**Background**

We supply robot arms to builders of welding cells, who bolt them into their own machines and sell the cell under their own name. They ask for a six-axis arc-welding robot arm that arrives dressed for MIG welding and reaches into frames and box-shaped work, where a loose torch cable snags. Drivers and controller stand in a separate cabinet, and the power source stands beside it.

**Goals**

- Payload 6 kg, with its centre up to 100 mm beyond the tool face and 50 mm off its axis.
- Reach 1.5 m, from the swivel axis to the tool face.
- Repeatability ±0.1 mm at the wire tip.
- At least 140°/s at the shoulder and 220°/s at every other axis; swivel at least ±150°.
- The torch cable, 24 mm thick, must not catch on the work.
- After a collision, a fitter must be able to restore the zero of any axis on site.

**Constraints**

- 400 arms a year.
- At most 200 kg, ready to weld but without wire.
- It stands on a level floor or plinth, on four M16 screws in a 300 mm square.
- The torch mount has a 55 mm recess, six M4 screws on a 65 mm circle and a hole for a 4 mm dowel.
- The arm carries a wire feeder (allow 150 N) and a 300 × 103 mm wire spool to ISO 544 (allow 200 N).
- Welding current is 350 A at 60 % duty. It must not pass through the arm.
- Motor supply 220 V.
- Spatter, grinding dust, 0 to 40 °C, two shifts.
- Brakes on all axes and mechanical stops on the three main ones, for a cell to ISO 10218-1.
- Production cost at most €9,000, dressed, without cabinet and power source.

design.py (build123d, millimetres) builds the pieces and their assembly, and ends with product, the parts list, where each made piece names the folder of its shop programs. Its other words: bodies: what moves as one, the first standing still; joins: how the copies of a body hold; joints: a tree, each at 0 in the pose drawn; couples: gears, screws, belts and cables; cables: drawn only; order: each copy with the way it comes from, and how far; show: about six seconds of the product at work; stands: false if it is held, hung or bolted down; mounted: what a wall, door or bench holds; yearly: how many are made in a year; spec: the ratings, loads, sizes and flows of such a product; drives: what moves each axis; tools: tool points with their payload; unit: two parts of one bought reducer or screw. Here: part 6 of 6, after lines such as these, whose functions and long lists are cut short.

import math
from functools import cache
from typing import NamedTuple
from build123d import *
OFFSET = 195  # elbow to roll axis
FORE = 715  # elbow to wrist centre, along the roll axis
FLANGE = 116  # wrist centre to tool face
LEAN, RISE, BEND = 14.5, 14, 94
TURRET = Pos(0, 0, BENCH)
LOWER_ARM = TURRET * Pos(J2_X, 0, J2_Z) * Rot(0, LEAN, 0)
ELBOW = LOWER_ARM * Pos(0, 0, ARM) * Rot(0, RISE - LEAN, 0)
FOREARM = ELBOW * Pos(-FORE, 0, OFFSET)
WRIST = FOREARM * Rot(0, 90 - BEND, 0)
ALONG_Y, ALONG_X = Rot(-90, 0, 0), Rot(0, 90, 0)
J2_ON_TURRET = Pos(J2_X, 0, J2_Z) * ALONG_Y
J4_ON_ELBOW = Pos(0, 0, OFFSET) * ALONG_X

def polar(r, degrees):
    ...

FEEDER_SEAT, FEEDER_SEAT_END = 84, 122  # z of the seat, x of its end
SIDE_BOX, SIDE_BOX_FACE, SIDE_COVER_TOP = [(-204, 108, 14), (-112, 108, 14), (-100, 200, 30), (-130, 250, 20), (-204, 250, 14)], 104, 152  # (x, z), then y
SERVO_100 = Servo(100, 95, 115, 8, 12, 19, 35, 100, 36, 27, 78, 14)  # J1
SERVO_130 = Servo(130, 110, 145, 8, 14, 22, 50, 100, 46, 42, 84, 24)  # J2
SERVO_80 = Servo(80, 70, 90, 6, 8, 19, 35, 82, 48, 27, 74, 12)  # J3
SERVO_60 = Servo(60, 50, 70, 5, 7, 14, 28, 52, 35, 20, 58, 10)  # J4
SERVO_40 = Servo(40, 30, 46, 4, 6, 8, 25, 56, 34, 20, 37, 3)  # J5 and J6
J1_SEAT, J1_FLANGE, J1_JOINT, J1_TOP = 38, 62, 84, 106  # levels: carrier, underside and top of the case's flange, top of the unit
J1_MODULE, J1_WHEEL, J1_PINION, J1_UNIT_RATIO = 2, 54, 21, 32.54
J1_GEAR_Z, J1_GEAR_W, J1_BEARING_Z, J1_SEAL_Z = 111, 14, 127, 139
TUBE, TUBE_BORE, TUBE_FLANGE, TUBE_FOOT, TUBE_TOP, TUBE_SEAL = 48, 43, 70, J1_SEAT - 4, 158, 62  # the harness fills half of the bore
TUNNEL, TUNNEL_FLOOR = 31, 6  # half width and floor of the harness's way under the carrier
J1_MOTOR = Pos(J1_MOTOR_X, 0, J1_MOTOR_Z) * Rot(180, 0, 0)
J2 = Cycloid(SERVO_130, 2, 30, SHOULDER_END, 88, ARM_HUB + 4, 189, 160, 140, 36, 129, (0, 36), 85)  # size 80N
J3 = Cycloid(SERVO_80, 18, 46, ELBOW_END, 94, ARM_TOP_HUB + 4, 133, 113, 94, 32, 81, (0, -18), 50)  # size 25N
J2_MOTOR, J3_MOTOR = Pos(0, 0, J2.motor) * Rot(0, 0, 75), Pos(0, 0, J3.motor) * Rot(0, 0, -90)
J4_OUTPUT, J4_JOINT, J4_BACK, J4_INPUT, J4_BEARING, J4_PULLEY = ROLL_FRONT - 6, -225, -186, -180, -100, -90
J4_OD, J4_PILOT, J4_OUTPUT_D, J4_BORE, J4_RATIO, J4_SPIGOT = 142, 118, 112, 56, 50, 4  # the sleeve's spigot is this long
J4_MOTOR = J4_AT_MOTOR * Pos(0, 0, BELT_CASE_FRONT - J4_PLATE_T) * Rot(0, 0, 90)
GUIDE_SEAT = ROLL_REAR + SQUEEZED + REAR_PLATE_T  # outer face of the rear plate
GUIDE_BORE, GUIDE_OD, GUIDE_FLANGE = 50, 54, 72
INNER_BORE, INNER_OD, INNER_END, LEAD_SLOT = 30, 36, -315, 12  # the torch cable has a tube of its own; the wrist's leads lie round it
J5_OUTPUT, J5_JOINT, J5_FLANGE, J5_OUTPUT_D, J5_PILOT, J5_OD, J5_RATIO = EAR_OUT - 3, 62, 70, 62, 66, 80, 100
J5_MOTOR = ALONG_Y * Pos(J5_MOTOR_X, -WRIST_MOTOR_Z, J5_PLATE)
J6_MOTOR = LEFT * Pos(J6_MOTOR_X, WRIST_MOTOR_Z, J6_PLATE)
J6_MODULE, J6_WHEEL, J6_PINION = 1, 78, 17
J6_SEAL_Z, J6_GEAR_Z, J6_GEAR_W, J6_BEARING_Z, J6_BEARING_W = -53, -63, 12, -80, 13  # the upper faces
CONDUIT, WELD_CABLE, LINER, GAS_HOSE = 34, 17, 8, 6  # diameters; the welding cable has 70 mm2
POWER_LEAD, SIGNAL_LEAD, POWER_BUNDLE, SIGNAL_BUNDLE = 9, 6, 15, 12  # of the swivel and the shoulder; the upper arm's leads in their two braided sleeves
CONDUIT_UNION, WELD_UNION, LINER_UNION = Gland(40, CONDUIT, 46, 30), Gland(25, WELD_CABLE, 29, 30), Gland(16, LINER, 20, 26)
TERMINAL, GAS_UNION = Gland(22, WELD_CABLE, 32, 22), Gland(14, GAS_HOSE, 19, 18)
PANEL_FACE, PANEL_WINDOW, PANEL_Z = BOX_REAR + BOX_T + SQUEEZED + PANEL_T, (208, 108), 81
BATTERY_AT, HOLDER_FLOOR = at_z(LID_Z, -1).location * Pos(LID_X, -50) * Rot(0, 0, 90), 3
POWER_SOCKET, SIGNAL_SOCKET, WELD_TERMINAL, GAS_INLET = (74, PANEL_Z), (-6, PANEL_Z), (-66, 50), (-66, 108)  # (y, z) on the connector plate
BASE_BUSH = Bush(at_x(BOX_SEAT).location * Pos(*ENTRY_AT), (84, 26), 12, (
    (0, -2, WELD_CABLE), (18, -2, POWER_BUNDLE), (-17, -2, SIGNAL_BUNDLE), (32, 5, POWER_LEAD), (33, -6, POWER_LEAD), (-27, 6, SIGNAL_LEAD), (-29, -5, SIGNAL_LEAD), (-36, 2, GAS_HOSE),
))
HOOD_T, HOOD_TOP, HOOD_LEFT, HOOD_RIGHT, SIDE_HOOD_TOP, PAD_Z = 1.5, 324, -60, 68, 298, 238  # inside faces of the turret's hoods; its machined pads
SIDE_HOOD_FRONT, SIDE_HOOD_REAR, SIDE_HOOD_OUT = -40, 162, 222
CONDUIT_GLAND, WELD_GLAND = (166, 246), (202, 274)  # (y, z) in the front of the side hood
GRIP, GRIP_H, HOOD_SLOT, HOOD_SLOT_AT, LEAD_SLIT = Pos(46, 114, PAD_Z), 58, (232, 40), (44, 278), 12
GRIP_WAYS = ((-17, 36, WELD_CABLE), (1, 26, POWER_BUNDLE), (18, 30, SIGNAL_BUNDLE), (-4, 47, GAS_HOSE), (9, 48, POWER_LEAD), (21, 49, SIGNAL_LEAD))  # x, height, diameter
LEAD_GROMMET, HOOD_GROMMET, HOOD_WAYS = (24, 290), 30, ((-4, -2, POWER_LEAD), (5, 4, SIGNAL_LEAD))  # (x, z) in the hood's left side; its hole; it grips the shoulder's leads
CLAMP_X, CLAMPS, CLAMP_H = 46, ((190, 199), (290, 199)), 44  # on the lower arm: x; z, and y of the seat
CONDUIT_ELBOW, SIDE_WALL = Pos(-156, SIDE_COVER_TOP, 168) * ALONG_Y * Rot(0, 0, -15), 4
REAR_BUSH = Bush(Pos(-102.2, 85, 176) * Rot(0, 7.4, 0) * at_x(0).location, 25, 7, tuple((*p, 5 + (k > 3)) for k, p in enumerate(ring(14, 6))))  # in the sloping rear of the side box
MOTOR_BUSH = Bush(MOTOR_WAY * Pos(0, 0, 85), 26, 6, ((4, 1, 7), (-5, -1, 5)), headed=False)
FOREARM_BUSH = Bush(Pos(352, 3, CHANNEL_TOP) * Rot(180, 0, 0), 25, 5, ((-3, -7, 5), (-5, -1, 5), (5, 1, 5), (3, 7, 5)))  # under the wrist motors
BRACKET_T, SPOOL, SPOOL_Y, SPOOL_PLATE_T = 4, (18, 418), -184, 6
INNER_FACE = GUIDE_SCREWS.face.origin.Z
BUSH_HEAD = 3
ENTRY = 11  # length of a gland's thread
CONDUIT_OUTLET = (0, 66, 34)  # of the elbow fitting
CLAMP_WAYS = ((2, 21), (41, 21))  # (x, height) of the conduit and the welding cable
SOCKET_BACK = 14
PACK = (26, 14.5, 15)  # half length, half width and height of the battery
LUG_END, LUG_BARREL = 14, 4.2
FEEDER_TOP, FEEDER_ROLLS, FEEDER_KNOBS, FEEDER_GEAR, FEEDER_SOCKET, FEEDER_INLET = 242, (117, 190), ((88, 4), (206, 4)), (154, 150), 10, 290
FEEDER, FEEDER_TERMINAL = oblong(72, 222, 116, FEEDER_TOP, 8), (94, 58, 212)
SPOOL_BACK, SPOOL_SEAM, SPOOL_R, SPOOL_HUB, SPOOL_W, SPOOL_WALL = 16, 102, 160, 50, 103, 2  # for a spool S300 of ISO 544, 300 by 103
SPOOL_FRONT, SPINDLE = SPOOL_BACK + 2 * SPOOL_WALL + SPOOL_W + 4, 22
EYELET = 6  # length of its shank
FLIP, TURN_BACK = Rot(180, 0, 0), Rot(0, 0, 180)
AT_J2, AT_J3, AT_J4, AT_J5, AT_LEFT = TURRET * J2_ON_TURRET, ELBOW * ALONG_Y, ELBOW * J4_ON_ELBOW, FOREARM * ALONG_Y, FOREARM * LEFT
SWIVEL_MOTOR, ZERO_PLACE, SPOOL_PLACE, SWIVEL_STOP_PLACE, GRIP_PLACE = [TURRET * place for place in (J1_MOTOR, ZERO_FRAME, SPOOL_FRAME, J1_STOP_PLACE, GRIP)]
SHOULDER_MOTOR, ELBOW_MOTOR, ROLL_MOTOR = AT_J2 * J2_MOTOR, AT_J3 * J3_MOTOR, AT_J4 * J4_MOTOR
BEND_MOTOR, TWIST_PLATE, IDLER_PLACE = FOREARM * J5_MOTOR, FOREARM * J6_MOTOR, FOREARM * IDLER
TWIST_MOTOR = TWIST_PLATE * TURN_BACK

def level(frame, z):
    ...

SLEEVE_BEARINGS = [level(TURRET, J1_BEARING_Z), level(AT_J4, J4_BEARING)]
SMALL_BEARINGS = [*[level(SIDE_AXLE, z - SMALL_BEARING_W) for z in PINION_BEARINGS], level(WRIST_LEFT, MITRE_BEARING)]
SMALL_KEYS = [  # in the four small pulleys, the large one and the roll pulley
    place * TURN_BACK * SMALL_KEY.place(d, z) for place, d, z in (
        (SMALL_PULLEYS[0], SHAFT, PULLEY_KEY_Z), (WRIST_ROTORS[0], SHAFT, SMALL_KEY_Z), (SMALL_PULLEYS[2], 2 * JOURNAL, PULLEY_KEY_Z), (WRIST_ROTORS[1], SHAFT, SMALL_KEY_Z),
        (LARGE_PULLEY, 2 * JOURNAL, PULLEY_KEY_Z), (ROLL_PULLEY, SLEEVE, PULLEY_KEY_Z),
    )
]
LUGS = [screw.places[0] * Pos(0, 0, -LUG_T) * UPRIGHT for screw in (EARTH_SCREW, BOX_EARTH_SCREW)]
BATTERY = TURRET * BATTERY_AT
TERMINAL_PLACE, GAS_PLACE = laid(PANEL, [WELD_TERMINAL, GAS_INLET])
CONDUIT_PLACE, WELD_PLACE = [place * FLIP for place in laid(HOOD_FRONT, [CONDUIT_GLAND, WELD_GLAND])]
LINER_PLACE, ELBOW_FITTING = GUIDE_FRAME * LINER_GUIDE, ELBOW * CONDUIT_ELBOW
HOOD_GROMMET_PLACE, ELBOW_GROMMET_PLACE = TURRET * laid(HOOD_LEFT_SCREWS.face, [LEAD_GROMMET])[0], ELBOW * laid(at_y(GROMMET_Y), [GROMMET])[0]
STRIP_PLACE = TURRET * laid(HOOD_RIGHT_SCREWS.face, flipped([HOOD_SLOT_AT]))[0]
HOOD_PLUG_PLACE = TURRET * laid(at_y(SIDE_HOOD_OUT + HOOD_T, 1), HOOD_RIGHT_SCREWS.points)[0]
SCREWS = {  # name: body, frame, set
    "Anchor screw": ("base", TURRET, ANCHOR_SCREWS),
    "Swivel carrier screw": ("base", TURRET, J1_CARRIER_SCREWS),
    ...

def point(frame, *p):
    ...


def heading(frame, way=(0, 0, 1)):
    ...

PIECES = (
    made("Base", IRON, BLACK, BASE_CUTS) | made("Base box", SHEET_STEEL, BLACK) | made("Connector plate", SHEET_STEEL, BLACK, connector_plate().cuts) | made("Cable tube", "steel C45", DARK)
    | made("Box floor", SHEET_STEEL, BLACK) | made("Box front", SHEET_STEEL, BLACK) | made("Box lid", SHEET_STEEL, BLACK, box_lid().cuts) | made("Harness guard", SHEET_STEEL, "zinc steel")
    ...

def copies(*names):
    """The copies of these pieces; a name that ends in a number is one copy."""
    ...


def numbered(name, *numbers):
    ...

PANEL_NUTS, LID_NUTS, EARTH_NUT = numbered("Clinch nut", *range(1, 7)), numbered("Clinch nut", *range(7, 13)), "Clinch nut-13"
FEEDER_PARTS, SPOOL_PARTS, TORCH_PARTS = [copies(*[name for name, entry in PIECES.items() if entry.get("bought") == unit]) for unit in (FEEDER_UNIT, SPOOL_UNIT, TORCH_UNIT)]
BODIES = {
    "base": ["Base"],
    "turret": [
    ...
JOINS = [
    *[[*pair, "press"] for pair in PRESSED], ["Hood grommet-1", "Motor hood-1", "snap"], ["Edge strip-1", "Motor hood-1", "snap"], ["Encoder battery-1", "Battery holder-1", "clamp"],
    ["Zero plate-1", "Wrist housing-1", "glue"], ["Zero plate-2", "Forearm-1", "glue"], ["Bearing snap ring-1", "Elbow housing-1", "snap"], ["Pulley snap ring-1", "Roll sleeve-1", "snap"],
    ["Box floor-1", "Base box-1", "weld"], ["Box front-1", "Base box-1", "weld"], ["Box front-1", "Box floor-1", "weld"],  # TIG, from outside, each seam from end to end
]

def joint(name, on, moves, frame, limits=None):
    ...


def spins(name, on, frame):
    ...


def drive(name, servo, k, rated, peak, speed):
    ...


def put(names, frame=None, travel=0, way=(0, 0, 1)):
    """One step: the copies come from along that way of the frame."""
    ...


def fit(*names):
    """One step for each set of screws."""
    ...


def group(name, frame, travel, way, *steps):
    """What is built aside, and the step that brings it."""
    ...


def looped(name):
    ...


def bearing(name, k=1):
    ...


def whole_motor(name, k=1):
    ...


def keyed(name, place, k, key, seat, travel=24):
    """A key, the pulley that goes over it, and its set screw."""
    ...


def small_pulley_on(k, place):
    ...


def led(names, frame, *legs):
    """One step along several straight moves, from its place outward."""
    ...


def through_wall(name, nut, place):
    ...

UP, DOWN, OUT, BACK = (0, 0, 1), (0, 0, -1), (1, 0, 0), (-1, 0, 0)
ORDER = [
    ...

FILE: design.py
    *group(
        "idler", AT_LEFT, 36, UP, put("Idler seat"),
        # the first bearing is pressed into the seat by its outer ring, and the second by both rings at once, with the shaft's collar backed
        *group("idler shaft", AT_LEFT, 54, DOWN, put("Idler shaft"), put(bearing("Idler bearing", 1), AT_LEFT, 54)), put(bearing("Idler bearing", 2), AT_LEFT, 46),
        *keyed("Large pulley", AT_LEFT, 6, "Small key-5", SMALL_KEYS[4], 40), *small_pulley_on(3, AT_LEFT),
    ),
    # each belt is laid with its plate slid toward the wrist, then pulled taut, and the plate's screws are tightened last
    *group("twist motor", AT_LEFT, 138, UP, whole_motor("Wrist", 2), put("Wrist motor plate-2", AT_LEFT, 27), *fit("Twist motor screw"), *small_pulley_on(4, AT_LEFT)),
    looped("Twist motor belt"), looped("Twist belt"), *fit("Idler seat screw", "Twist plate screw"),
    # the twist motor is plugged in through the bend motor's window, and the bend motor while it is still outside
    *group("bend motor", AT_J5, 122, UP, whole_motor("Wrist", 1), put("Wrist motor plate-1", AT_J5, 27), *fit("Bend motor screw"), *small_pulley_on(2, AT_J5)), looped("Bend belt"), *fit("Bend plate screw"),
    put("Forearm gasket-1", AT_LEFT, 26), put("Forearm gasket-2", AT_J5, 26), put("Left cover", AT_LEFT, 26), put("Right cover", AT_J5, 26), *fit("Left cover screw", "Right cover screw"),
    put("Box gasket", TURRET, 20, OUT),
    *group(
        "base box", TURRET, 80, OUT, put("Base box"), put(LID_NUTS, TURRET, 5, DOWN), *group("box floor", TURRET, 125, OUT, put("Box floor"), put(PANEL_NUTS, TURRET, 5, BACK)),
        *group("box front", TURRET, 80, BACK, put("Box front"), put(EARTH_NUT, TURRET, 5, BACK)),
    ),
    *fit("Box front screw", "Box left screw", "Box right screw"), put("Earth lug-2", LUGS[1], 6), *fit("Box earth screw"), put("Plate gasket", TURRET, 10, OUT),
    *group(
        "connector plate", TURRET, 30, OUT, put("Connector plate"), put(["Power socket", "Harness socket"], TURRET, 20, OUT), *fit("Socket screw"),
        *through_wall("Welding terminal", "Terminal locknut", TERMINAL_PLACE), *through_wall("Gas inlet", "Gas inlet locknut", GAS_PLACE),
    ),
    *fit("Connector plate screw"), put("Lid gasket", TURRET, 10),
    *group("box lid", TURRET, 30, UP, put("Box lid"), put("Battery holder", BATTERY, 10), *fit("Battery screw"), put("Encoder battery", BATTERY, 20)), *fit("Lid screw"),
    put("Harness clamp", TURRET, 10), *fit("Harness clamp screw"), put("Standoff", TURRET, 12),
    {"group": "side hood", "steps": [put("Side hood"), *through_wall("Conduit gland", "Conduit locknut-1", CONDUIT_PLACE), *through_wall("Welding cable gland", "Welding cable locknut", WELD_PLACE)]},
    led(["@side hood"], TURRET, (0, 0, 100), (240, 0, 0)), *fit("Side hood screw"),
    *group("motor hood", TURRET, 200, OUT, put("Motor hood"), put("Edge strip", STRIP_PLACE, 8)), *fit("Hood left screw"), put("Hood right screw", HOOD_PLUG_PLACE, 165),
    put("Hood plug", HOOD_PLUG_PLACE, 8), put("Hood grommet", HOOD_GROMMET_PLACE, 8), put("Conduit clamp", AT_J2, 10), *fit("Lower clamp screw", "Upper clamp screw"),
    put("Elbow gasket", AT_J3, 20), *group("elbow cover", AT_J3, 20, UP, put("Elbow cover"), *through_wall("Conduit elbow", "Conduit locknut-2", ELBOW_FITTING)), put("Elbow cover screw", AT_J3, 64),
    put("Feeder bracket", ELBOW, 20), *fit("Feeder bracket screw"), put("Feeder insulator", ELBOW, 24), put("Feeder bush", ELBOW, 14, DOWN), put(FEEDER_PARTS, ELBOW, 40), put("Feeder washer", ELBOW, 6, DOWN), *fit("Feeder screw"),
    *group(
        "spool holder", TURRET, 20, UP, put("Spool bracket"), put("Guide arm", SPOOL_PLACE, 10), put(SPOOL_PARTS, SPOOL_PLACE, 140), *fit("Spool hub screw"), *through_wall("Liner gland", "Liner locknut", LINER_PLACE),
        put("Wire inlet", LINER_PLACE, 8, DOWN),
    ),
    *fit("Spool bracket screw"), put(TORCH_PARTS, WRIST, 20, DOWN),
    *[led(numbered(name, *some), WRIST, (0, 0, -drop), (0, aside, 0)) for name, drop in (("Tool bush", 30), ("Tool screw", 60)) for some, aside in (((1, 2, 3), -160), ((4, 5, 6), 160))],
]


# ---------------------------------------------------------------- cables
FRAMES = {"base": TURRET, "turret": TURRET, "lower arm": LOWER_ARM, "elbow": ELBOW, "forearm": FOREARM, "wrist": WRIST, "flange": WRIST}


def cable(d, *legs, finish="black rubber"):
    """Each leg is a body and points in its frame; a point may carry the cable's direction after it."""
    stops = [(body, Vector(point(FRAMES[body], *p[:3])), p[3:] and heading(FRAMES[body], p[3:])) for body, *points in legs for p in points]
    through = []
    for k, (body, here, way) in enumerate(stops):
        come, go = here - stops[max(k - 1, 0)][1], stops[min(k + 1, len(stops) - 1)][1] - here
        through.append([body, list(here), way or [round(v, 4) for v in (come * go.length**2 + go * come.length**2).normalized()]])
    return {"d": d, "finish": finish, "through": through}


def plug_of(frame, at):
    """Where a lead goes into a motor's plug."""
    return (*point(frame, *at), *heading(frame, BACK))


def in_clamps(way):
    return [(CLAMP_X + way[0], y + way[1], z + end, *UP) for z, y in CLAMPS for end in (-10, 10)]


def in_grip(k):
    return [(*point(GRIP, GRIP_WAYS[k][0], end, GRIP_WAYS[k][1]), 0, 1, 0) for end in (-10, 10)]


def up_the_tube(x, y, z):
    return [(x, y, z, *UP), (x, y, TUBE_TOP, *UP)]


def out_of_tunnel(x, y, d):
    """A quarter circle from the tunnel's floor, and up the tube."""
    r = 3 * d + 1.5
    return [(x + r + u, y, TUNNEL_FLOOR + (d + 1) / 2 + r + v, v, 0, -u) for u, v in (polar(r, a) for a in range(270, 179, -15))] + [(x, y, TUBE_TOP, *UP)]


def inward(bush, k):
    """Through one hole of a grommet, from its head."""
    return [(*point(bush.place, *bush.ways[k][:2], z), *heading(bush.place, DOWN)) for z in (BUSH_HEAD, -bush.wall - 2)]


def outward(bush, k):
    return [(*stop[:3], *heading(bush.place)) for stop in inward(bush, k)[::-1]]


def from_socket(at, y, z=0, way=BACK):
    return PANEL_FACE - SOCKET_BACK, at[0] + y, at[1] + z, *way


def out_of_hood(k):
    return [(LEAD_GROMMET[0] + HOOD_WAYS[k][0], HOOD_LEFT + y, LEAD_GROMMET[1] + HOOD_WAYS[k][1], 0, -1, 0) for y in (3, -HOOD_T - 5)]


def into_conduit(y, z):
    return GLAND_ENDS[0], CONDUIT_GLAND[0] + y, CONDUIT_GLAND[1] + z, *BACK


def from_conduit(x, z):
    return CONDUIT_ELBOW.position.X + x, SIDE_COVER_TOP - ENTRY + 2, CONDUIT_ELBOW.position.Z + z, 0, -1, 0


def to_wrist_motor(k, angle, inside, loop, channel):
    """A lead that goes from the conduit round behind the elbow, where its loop gives the 6 mm that the roll takes, and along the outside of the torch cable's tube."""
    y, z = polar(GUIDE_BORE / 2 - 2.7, angle)
    return cable(5, ("elbow", *inside, *outward(REAR_BUSH, k), *loop, *[(x, y, OFFSET + z, *BACK) for x in (INNER_FACE, GUIDE_SEAT - 7)]), ("forearm", (FORE + INNER_END, y, z, *BACK), *channel))


J5_PLUGS, J6_PLUGS, LINER_START = J5_MOTOR, J6_MOTOR * TURN_BACK, TURRET.inverse() * LINER_PLACE
GLAND_ENDS = SIDE_HOOD_FRONT - HOOD_T + ENTRY, SIDE_HOOD_FRONT - HOOD_T - CONDUIT_UNION.length
# One harness without joints runs from the sockets to the motors' plugs; it is pulled in before the covers go on.
# Its cables bear 360 degrees of twist a metre. Each has 475 or more between the tube's foot and the turret's clamp or grommet,
# in a free loop inside the neck: 358 degrees a metre at the ends of the swivel's range.
CABLES = [
    # welding current, from its terminal to the feeder
    cable(
        WELD_CABLE,
        ("base", (PANEL_FACE - ENTRY, *WELD_TERMINAL, *BACK), (251, -50.5, 44, -18, 16, -6), (224, -18.5, 33, -17, 16, -4), *inward(BASE_BUSH, 0), *out_of_tunnel(-12.5, -1, WELD_CABLE)),
        ("turret", (-38.5, -4, 209.5, -16, -3, 12), (-60.5, -16, 240, -4, -6, 14), (-60.5, -26.5, 267, 5, -6, 18), (-47.5, -32, 290.5, 8, -1, 9), (-25.5, -30.5, 307, 8, 2, 4), (4, -17, 314, 19, 14, 0),
            (35, 53, 292, -2, 14, -9), *in_grip(0), (28.5, 149, 276.5, -3, 20, 3), (13, 182, 278, -13, 15, -2), (-8.5, 197.5, 275, -19, 8, -2), *[(x, *WELD_GLAND, *BACK) for x in GLAND_ENDS],
            (-183, 184, 328, -5, -2, 10), (-138, 225, 482, 9, 4, 6)),
        ("lower arm", *in_clamps(CLAMP_WAYS[1]), (39, 285, 415, -10, 1, 10), (-64, 265, 560, -1, -3, 10)), ("elbow", (2, 204, 152, 10, -8, 10), (*FEEDER_TERMINAL, 0, -1, 0)),
    ),
    # the upper arm's power leads and its encoder leads, each in a braided sleeve, and the gas hose, as far as the conduit
    cable(
        POWER_BUNDLE,
        ("base", from_socket(POWER_SOCKET, -6), (235, 44, 56.5, -13, -18, -19), *inward(BASE_BUSH, 1), (122, 16, 25.5, -16, 1, -2), (21.5, 16, 20.5, -18, -3, 11), (11, 14.5, 29, -17, -2, 18),
            *up_the_tube(-3.5, 12.5, 66)),
        ("turret", (-15.5, 25, 198, -6, 6, 8), (-58, 48, 221.5, -9, 1, 3), (-94.5, 38, 245, -12, -11, 14), (-103.5, 14, 271.5, 3, -19, 20), (-87.5, -8.5, 295, 19, -13, 13),
            (-50, -18.5, 306.5, 20, 1, 1), (11, 21, 290, 11, 20, -10), (41, 66.5, 269, 4, 9, -1), *in_grip(1), (43.5, 143.5, 262, -6, 16, -3), (33.5, 159.5, 257.5, -18, 19, -8),
            (16, 171, 250.5, -11, 4, -4), (-14, 172, 241.5, -20, -5, -4), into_conduit(4, -6)),
    ),
    cable(
        SIGNAL_BUNDLE,
        ("base", from_socket(SIGNAL_SOCKET, -3, -4), (247, -17, 65.5, -15, -5, -8), (211.5, -21.5, 42.5, -23, 3, -16), *inward(BASE_BUSH, 2), (36.5, -24, 12, -22, 2, 1), (9, -19, 24, -22, 7, 22),
            *up_the_tube(-3.5, -14, 55.5)),
        ("turret", (-31, -18, 202, -10, -2, 5), (-57, -33, 240, -1, -6, 20), (-21, -38, 294, 12, 3, 5), (5, -22, 299, 18, 20, -2), (21, 11, 284, 3, 21, -18), (48, 51, 265, 19, 19, 3), *in_grip(2),
            (57, 149, 268, -12, 20, 1), (30, 174, 265, -20, 8, -2), (-2, 175, 259, -19, -6, -7), into_conduit(3, 8)),
    ),
    cable(
        GAS_HOSE,
        ("base", (PANEL_FACE - ENTRY, *GAS_INLET, *BACK), (230, -48, 63, -23, 10, -24), *inward(BASE_BUSH, 7), (91, -28, 27, -21, 0, -4), (20, -19, 27, -8, 4, 4), *up_the_tube(5.5, -16.5, 83)),
        ("turret", (-10, -22, 212, -10, -1, 13), (-31, -20, 236, -17, 4, 14), (-63, 5, 276, 0, 10, 17), (-28, 16, 315, 17, -1, 5), (27, 24, 318, 20, 13, -1), (47, 61, 294, -1, 14, -10), *in_grip(3),
            (38, 156, 271, -7, 11, -5), (23, 166, 265, -8, 2, -2), (-9, 161, 255, -15, -4, -6), into_conduit(-9, 3)),
        finish="blue plastic",
    ),
    # swivel motor
    cable(
        POWER_LEAD,
        ("base", from_socket(POWER_SOCKET, 6, -16), (236, 57, 51, -22, -16, -9), *inward(BASE_BUSH, 3), (117, 35, 35, -22, -6, 1), (16, 6, 36, -11, 0, 14), *up_the_tube(9.5, 7.5, 91)),
        ("turret", (-22, 13, 213, -12, 1, 8), (-31, 14, 219, -17, 2, 11), (-71, 3, 276, 3, -4, 14), (-33, -3, 311, 18, 3, 5), (17, 16, 301, 19, 16, -17), (40, 44, 282, 8, 13, -4), *in_grip(4),
            (61, 142, 286, 12, 16, 0), (81, 155, 285, 9, 2, -1), (113, 146, 281, 15, -14, -1), (128, 97, 282, 3, -17, 1), (160, 56, 287, 17, -16, -5), (171, 26, 279, -2, -14, -4),
            (161, 8, 274, -15, -13, -3), plug_of(J1_MOTOR, SERVO_100.power)),
    ),
    cable(
        SIGNAL_LEAD,
        ("base", from_socket(SIGNAL_SOCKET, -6, 14), (233, -22, 70, -21, -5, -16), *inward(BASE_BUSH, 5), (92, -14, 26, -14, 1, -7), (27, -5, 28, -24, 11, 12), *up_the_tube(17, 2, 90)),
        ("turret", (-7, -5, 204, -13, -3, 11), (-34, -21, 229, -5, -6, 9), (-11, -42, 289, 14, 2, 12), (11, -35, 307, 19, 12, 14), (41, 27, 313, 8, 16, -9), (56, 52, 296, 7, 14, -8), *in_grip(5),
            (74, 140, 287, 20, 19, 0), (96, 146, 288, 17, -4, 1), (135, 70, 291, 13, -19, 1), (162, 25, 300, 1, -14, 2), (152, 4, 303, -14, -10, 1), plug_of(J1_MOTOR, SERVO_100.signal)),
    ),
    # shoulder motor
    cable(
        POWER_LEAD,
        ("base", from_socket(POWER_SOCKET, 4, -30), (230, 53, 37, -23, -15, -8), *inward(BASE_BUSH, 4), (125, 27, 32, -12, -2, 4), (64, -18, 25, -25, -6, -10), (25, -12, 26, -24, 11, 14),
            *up_the_tube(7, -1.5, 91)),
        ("turret", (-33, 4, 219, -12, 0, 7), (-43, 4, 225, -11, 0, 6), (-93, 25, 277, 1, 14, 20), (-59, 51, 307, 19, 3, 2), (-2, 21, 284, 10, -18, -7), (16, -24, 284, 4, -17, 3), *out_of_hood(0),
            (12, -92, 289, -8, -10, 1), (-29, -116, 291, -10, -2, 1), (-100, -122, 308, -10, 0, 6), plug_of(J2_ON_TURRET * J2_MOTOR, SERVO_130.power)),
    ),
    cable(
        SIGNAL_LEAD,
        ("base", from_socket(SIGNAL_SOCKET, -6, -20), (226, -24, 22, -21, -4, -1), *inward(BASE_BUSH, 6), (145, -27, 25, -13, 4, -5), (8, -10, 36, -9, 4, 21), *up_the_tube(-0.5, -4.5, 62)),
        ("turret", (-9, -12, 202, -4, -3, 13), (-31, -16, 244, -10, 0, 11), (-80, 2, 281, -10, 19, 12), (-60, 49, 295, 20, 12, -1), (6, 22, 278, 6, -10, -1), (20, -9, 283, 5, -15, 4), *out_of_hood(1),
            (-1, -132, 307, -10, -8, 1), (-104, -164, 317, -10, 0, 5), plug_of(J2_ON_TURRET * J2_MOTOR, SERVO_130.signal)),
    ),
    # the battery's two leads, 300 long, so that the lid can be laid aside
    *[
        cable(2, ("base", (*point(BATTERY_AT, 20 - 4 * k, 0, HOLDER_FLOOR + PACK[2]), *DOWN), (232, 8, 124 - 4 * k), (208, -70, 126 - 4 * k), (234, -106, 126 - 4 * k), (256, -70, 126 - 4 * k), (262, -16, 116 - 4 * k),
                  from_socket(SIGNAL_SOCKET, 4, 26 - 4 * k, OUT)), finish=colour) for k, colour in enumerate(("red plastic", "black plastic"))
    ],
    # protective earth, from the power socket to the base and to the box
    *[cable(3.6, ("base", from_socket(POWER_SOCKET, y, 26), (*point(lug, 48, 0, 30), -2, 0, -1), (*point(lug, LUG_END, 0, LUG_BARREL / 2), *DOWN)), finish="#9db52a plastic") for y, lug in zip((-4, 6), LUGS)],
    # the conduit with all leads for the upper arm
    cable(
        CONDUIT, ("turret", *[(x, *CONDUIT_GLAND, *BACK) for x in GLAND_ENDS], (-194, 166, 299, -8, 1, 10), (-217, 186, 421, 3, 3, 10), (-149, 212, 508, 11, 2, 9)),
        ("lower arm", *in_clamps(CLAMP_WAYS[0]), (70, 228, 377, 5, 3, 10), (71, 249, 503, -5, 0, 10), (-31, 224, 579, -10, -4, 2)),
        ("elbow", *[(*point(CONDUIT_ELBOW, 0, y, CONDUIT_OUTLET[2]), *heading(CONDUIT_ELBOW, (0, -1, 0))) for y in (CONDUIT_OUTLET[1], 20)]), finish="black plastic",
    ),
    # elbow and roll motors
    cable(7, ("elbow", from_conduit(4, -12), (-144, 68, 130, 2, -10, -6), (-122, 9, 92, 5, -10, -8), *inward(MOTOR_BUSH, 0), (-46, -33, 32, 15, -18, -2), (-39, -56, 35, -3, -22, 7), (-60, -89, 67, -1, -10, 22), (-44, -98, 92, 20, -3, 9),
        (-13, -97, 89, 18, 5, -13), plug_of(ALONG_Y * J3_MOTOR, SERVO_80.power))),
    cable(5, ("elbow", from_conduit(11, -7), (-135, 66, 130, 2, -10, -7), (-114, 1, 74, 4, -10, -8), *inward(MOTOR_BUSH, 1), (-48, -41, 24, 4, -10, 0), (-35, -108, 67, 10, -9, 9), (-9, -123, 69, 10, -3, -7),
        plug_of(ALONG_Y * J3_MOTOR, SERVO_80.signal))),
    cable(6, ("elbow", from_conduit(-11, -7), (-161, 69, 132, 2, -10, -4), (-145, 0, 117, 2, -10, 0), (-138, -62, 118, 0, -1, 0), (-152, -101, 121, -7, -10, 5), plug_of(J4_ON_ELBOW * J4_MOTOR, SERVO_60.power))),
    cable(5, ("elbow", from_conduit(-4, -12), (-152, 69, 126, 2, -10, -4), (-135, 0, 113, 1, -10, 0), (-131, -62, 114, 0, -1, 0), (-167, -111, 113, -10, -5, 4), plug_of(J4_ON_ELBOW * J4_MOTOR, SERVO_60.signal))),
    # wrist motors: the power leads lie above the torch cable's tube, the encoder leads on its right;
    # the bend motor's are 210 long past the grommet, and their loops lie behind the right cover
    to_wrist_motor(1, 83, [from_conduit(2, 12), (-140, 102, 183, 10, -10, 1)], [(-42, 74, 197, 11, -8, 5), (-20, 29, 215, -2, -10, 1)],
        [(374, 2, 15, -1, 0, 0), (362, 2, 20, -1, 0, 1), *inward(FOREARM_BUSH, 2),
         (357, 14, 64, -3, 19, 10), (359, 67, 53, 13, 21, 7), (368, 75, 61, 10, 3, 11), (377, 72, 72, 7, -9, 11), (370, 23, 78, -8, -19, -1), (359, 4, 68, -15, -17, -12), plug_of(J5_PLUGS, SERVO_40.power)]),
    to_wrist_motor(2, 97, [from_conduit(-8, 9), (-148, 97, 182, 10, -10, 1)], [(-41, 69, 205, 10, -7, 7), (-17, 24, 220, -1, -10, 0)],
        [(370, -10, 13, -8, 1, -2), (351, -1, 18, -8, 8, 10), *inward(FOREARM_BUSH, 1), (348.5, 7, 52, 3, 6, 9), (353.5, 14.5, 59, 7, 8, 4), plug_of(J6_PLUGS, SERVO_40.power)]),
    to_wrist_motor(0, 7, [from_conduit(11, 5), (-134, 103, 177, 10, -10, 1)], [(-42, 83, 181, 10, -6, 3), (-20, 48, 193, -1, -10, 2)],
        [(370, 19, 8, -10, -3, 3), (353, 13, 18, -7, -3, 10), *inward(FOREARM_BUSH, 0), (348.5, 11, 48, -2, 4, 12), (347.5, 32, 65, 5, 21, 3), (354.5, 43.5, 64.5, 18, 15, -5), plug_of(J6_PLUGS, SERVO_40.signal)]),
    to_wrist_motor(3, -7, [from_conduit(-12, 1), (-151, 94, 175, 10, -10, 1)], [(-44, 73, 177, 10, -5, 2), (-23, 43, 187, -1, -10, 3)],
        [(373, 16, 3, -10, -6, 5), (358, 3, 15, -5, -9, 10), *inward(FOREARM_BUSH, 3),
         (354, 5, 62, 1, 8, 11), (367, 30, 79, 5, 15, -1), (363, 51, 70, -17, 16, -18), (350, 53, 59, -12, -5, -8), (339, 40, 53, -7, -19, 0), (356, -7, 71, 5, -16, -2), (353, -25, 65, -14, -17, -8), plug_of(J5_PLUGS, SERVO_40.signal)]),
    # the feeder's control lead and gas hose
    cable(6, ("elbow", from_conduit(-3, -1), (-145, 97, 171, 10, -10, 1), *outward(REAR_BUSH, 4), (-10, 66, 146, 10, -8, -3), (10, 28, 140, 0, -1, 0))),
    cable(GAS_HOSE, ("elbow", from_conduit(5, -1), (-139, 102, 171, 9, -10, 1), *outward(REAR_BUSH, 5), (7, 69, 136, 10, -8, -4), (28, 28, 126, 0, -1, 0)), finish="blue plastic"),
    # the torch cable, with current, gas, wire and the shock sensor's lead; it bows between the beams, and is long enough for a straight wrist
    cable(24, ("elbow", (FEEDER_SOCKET, 0, OFFSET, *BACK), (INNER_END, 0, OFFSET, *BACK)), ("forearm", (316, -5, 2, -10, 0, 2), (75, -1, 50, -8, 0, -2), (14, 0, 7, -6, 0, -10)), ("wrist", (0, 0, -40, *DOWN)), ("flange", (0, 0, -135, *DOWN))),
    # the wire liner
    cable(LINER, ("turret", *[(*point(LINER_START, 0, 0, z), *heading(LINER_START)) for z in (EYELET - ENTRY, LINER_UNION.length)], (570, -256, 560, 10, 1, 1), (945, -92, 726, 5, 10, 9), (865, 88, 942, -10, 4, 8)),
        ("elbow", (FEEDER_INLET, 0, OFFSET, *BACK)), finish="black plastic"),
]

product = {
    "name": "Six-axis hollow-wrist welding robot",
    "yearly": 400,
    "pieces": PIECES,
    "bodies": {body: copies(*names, *[name for name, (on, _, _) in SCREWS.items() if on == body]) for body, names in BODIES.items()},

    "joins": JOINS,
    "joints": [
        joint("swivel", "base", "turret", level(TURRET, J1_JOINT), [-170, 170]),
        joint("shoulder", "turret", "lower arm", level(AT_J2, J2.joint), [-132 - LEAN, 65 - LEAN]),  # from 42 degrees below level in front to 155 above it
        joint("elbow", "lower arm", "elbow", level(AT_J3, J3.joint), [LEAN - RISE - 80, LEAN - RISE + 80]),
        joint("roll", "elbow", "forearm", level(AT_J4, J4_OUTPUT), [-150, 150]),
        joint("bend", "forearm", "wrist", AT_J5, [BEND - 130, BEND + 105]),
        joint("twist", "wrist", "flange", level(WRIST, J6_BEARING_Z), [-220, 220]),
        spins("swivel input", "turret", level(TURRET, J1_BEARING_Z)), spins("swivel rotor", "turret", SWIVEL_MOTOR * FLIP), spins("shoulder rotor", "turret", SHOULDER_MOTOR), spins("elbow rotor", "elbow", ELBOW_MOTOR),
        spins("roll input", "elbow", SLEEVE_BEARINGS[1]), spins("roll rotor", "elbow", ROLL_MOTOR), spins("bend input", "forearm", level(AT_J5, J5_FLANGE)), spins("bend rotor", "forearm", BEND_MOTOR),
        spins("twist pinion", "wrist", SMALL_BEARINGS[0]), spins("twist mitre", "wrist", SMALL_BEARINGS[2]), spins("twist idler", "forearm", IDLER_PLACE), spins("twist rotor", "forearm", TWIST_MOTOR),
    ],
    "couples": [
        {"follows": "swivel input", "drive": "swivel", "ratio": -J1_UNIT_RATIO, "between": ["Swivel reducer input-1", "Swivel reducer carrier-1"], "unit": True},
        {"follows": "swivel rotor", "drive": "swivel input", "ratio": -J1_WHEEL / J1_PINION, "between": ["Swivel pinion-1", "Centre gear-1"]},
        {"follows": "shoulder rotor", "drive": "shoulder", "ratio": J2.ratio, "between": ["Shoulder reducer input-1", "Shoulder reducer output-1"], "unit": True},
        {"follows": "elbow rotor", "drive": "elbow", "ratio": -J3.ratio, "between": ["Elbow reducer input-1", "Elbow reducer output-1"], "unit": True},
        {"follows": "roll input", "drive": "roll", "ratio": -J4_RATIO, "between": ["Roll reducer input-1", "Roll reducer output-1"], "unit": True},
        {"follows": "roll rotor", "drive": "roll input", "between": ["Roll motor pulley-1", "Roll pulley-1"], "belt": "Roll belt-1"},
        {"follows": "bend input", "drive": "bend", "ratio": -J5_RATIO, "between": ["Bend reducer input-1", "Bend reducer output-1"], "unit": True},
        {"follows": "bend rotor", "drive": "bend input", "between": ["Small pulley-2", "Small pulley-1"], "belt": "Bend belt-1"},
        {"follows": "twist pinion", "drive": "twist", "ratio": -J6_WHEEL / J6_PINION, "between": ["Pinion shaft-1", "Ring gear-1"]},
        {"follows": "twist mitre", "drive": "twist pinion", "ratio": 1, "between": ["Mitre gear-1", "Mitre gear-2"]},
        {"follows": "twist idler", "drive": "twist mitre", "between": ["Small pulley-3", "Mitre pulley-1"], "belt": "Twist belt-1"},
        {"follows": "twist rotor", "drive": "twist idler", "between": ["Small pulley-4", "Large pulley-1"], "belt": "Twist motor belt-1"},
    ],
    "drives": [
        drive("swivel", "Swivel", 1, 300, 900, 259),  # 4.8 N m x 83.7 x 0.75
        drive("shoulder", "Shoulder", 1, 660, 1960, 160),  # 6.4 N m x 129 x 0.8
        drive("elbow", "Elbow", 1, 207, 612, 296),  # 3.2 N m x 81 x 0.8
        drive("roll", "Roll", 1, 38, 120, 294),  # (0.64 N m x 2, less 0.2 for the sleeve's two lip seals) x 50 x 0.7
        drive("bend", "Wrist", 1, 21, 63, 294),  # 0.32 N m x 100 x 0.67
        drive("twist", "Wrist", 2, 11, 16, 427) | {"with": "bend"},  # 0.32 N m x 41.3 x 0.85; the driver limits the peak to 3.5 N m at the mitre gears, half their rating
    ],
    "tools": [{"on": "Tool flange-1", "at": point(WRIST, 0, 0, -FLANGE), "payload_kg": 6}],
    # Supply rails; the drivers, brake relays and the two-channel stop circuit that cuts them are in the cabinet.
    #   Motor power: six drivers on 220 V, through the power socket; each motor has a lead of its own, without a joint. Rated and peak current:
    #     swivel 9 and 27 A, shoulder 11 and 33 A (1.5 mm2), elbow 5.7 and 17 A (0.75 mm2), all three on the 40 A contacts;
    #     roll 1.6 and 5 A, bend and twist 1.1 and 3.3 A (0.34 mm2), on 10 A contacts.
    #   Earth: from the power socket to a screw on the base and to one on the box, and by a core of each power lead to that motor and its link.
    #   Brakes: 24 V, 3 A in all, from the brake relays, on twelve of the 10 A contacts; two cores in each motor's power lead.
    #   Encoders: 5 V, 1 A in all, from the drivers, through the harness socket and six screened leads; 3.6 V from the fused battery when switched off.
    #   Feeder: motor 24 V 3.5 A and gas valve 24 V 0.3 A from the welder, through the power socket, the conduit and the feeder's lead.
    #   Shock sensor: 24 V contact to the stop circuit, through the torch cable, the feeder's lead and the harness socket.
    #   Welding current: 350 A at 32 V and 60 % duty, through the terminal, the 70 mm2 cable, the feeder and the torch cable; it returns by the work.
    #     Feeder, spool and torch are insulated from the arm.
    "cables": CABLES,
    "order": ORDER,
    "show": [
        {"move": {"swivel": -30, "shoulder": -62, "elbow": 14, "roll": 25, "bend": 30, "twist": -50}, "seconds": 1.4},
        {"move": {"swivel": -26, "shoulder": -68, "elbow": 12}, "seconds": 0.5},
        {"move": {"swivel": 26, "roll": -25, "twist": 50}, "seconds": 2.2, "steady": True},
        {"move": {"swivel": 45, "shoulder": -25, "elbow": 30, "roll": -60, "bend": 110, "twist": 180}, "seconds": 1},
        {"move": {"swivel": 0, "shoulder": 0, "elbow": 0, "roll": 0, "bend": 0, "twist": 0}, "seconds": 1.2},
    ],
    "stands": False,
    "mounted": copies("Base", "Anchor screw"),
    "spec": {
        "grams": 182000,
        "volts": 220,
        "loads": [  # payload, feeder seat and spool seat
            {"on": "Tool flange-1", "newtons": 60, "way": list(DOWN), "at": point(WRIST, 0, 0, -FLANGE)},
            {"on": "Feeder bracket-1", "newtons": 150, "way": list(DOWN), "at": point(ELBOW, FEEDER_GEAR[0], 0, FEEDER_SEAT + BRACKET_T)},
            {"on": "Spool hub-1", "newtons": 200, "way": list(DOWN), "at": point(SPOOL_PLACE, 0, SPOOL_HUB / 2, (SPOOL_BACK + SPOOL_FRONT) / 2)},
        ],
        "flows": [{"of": "gas", "bar": 4, "in": point(GAS_PLACE, 0, 0, GAS_UNION.length - 2), "out": point(GAS_PLACE, 0, 0, 2 - ENTRY), "bore": 4}],
    },
}
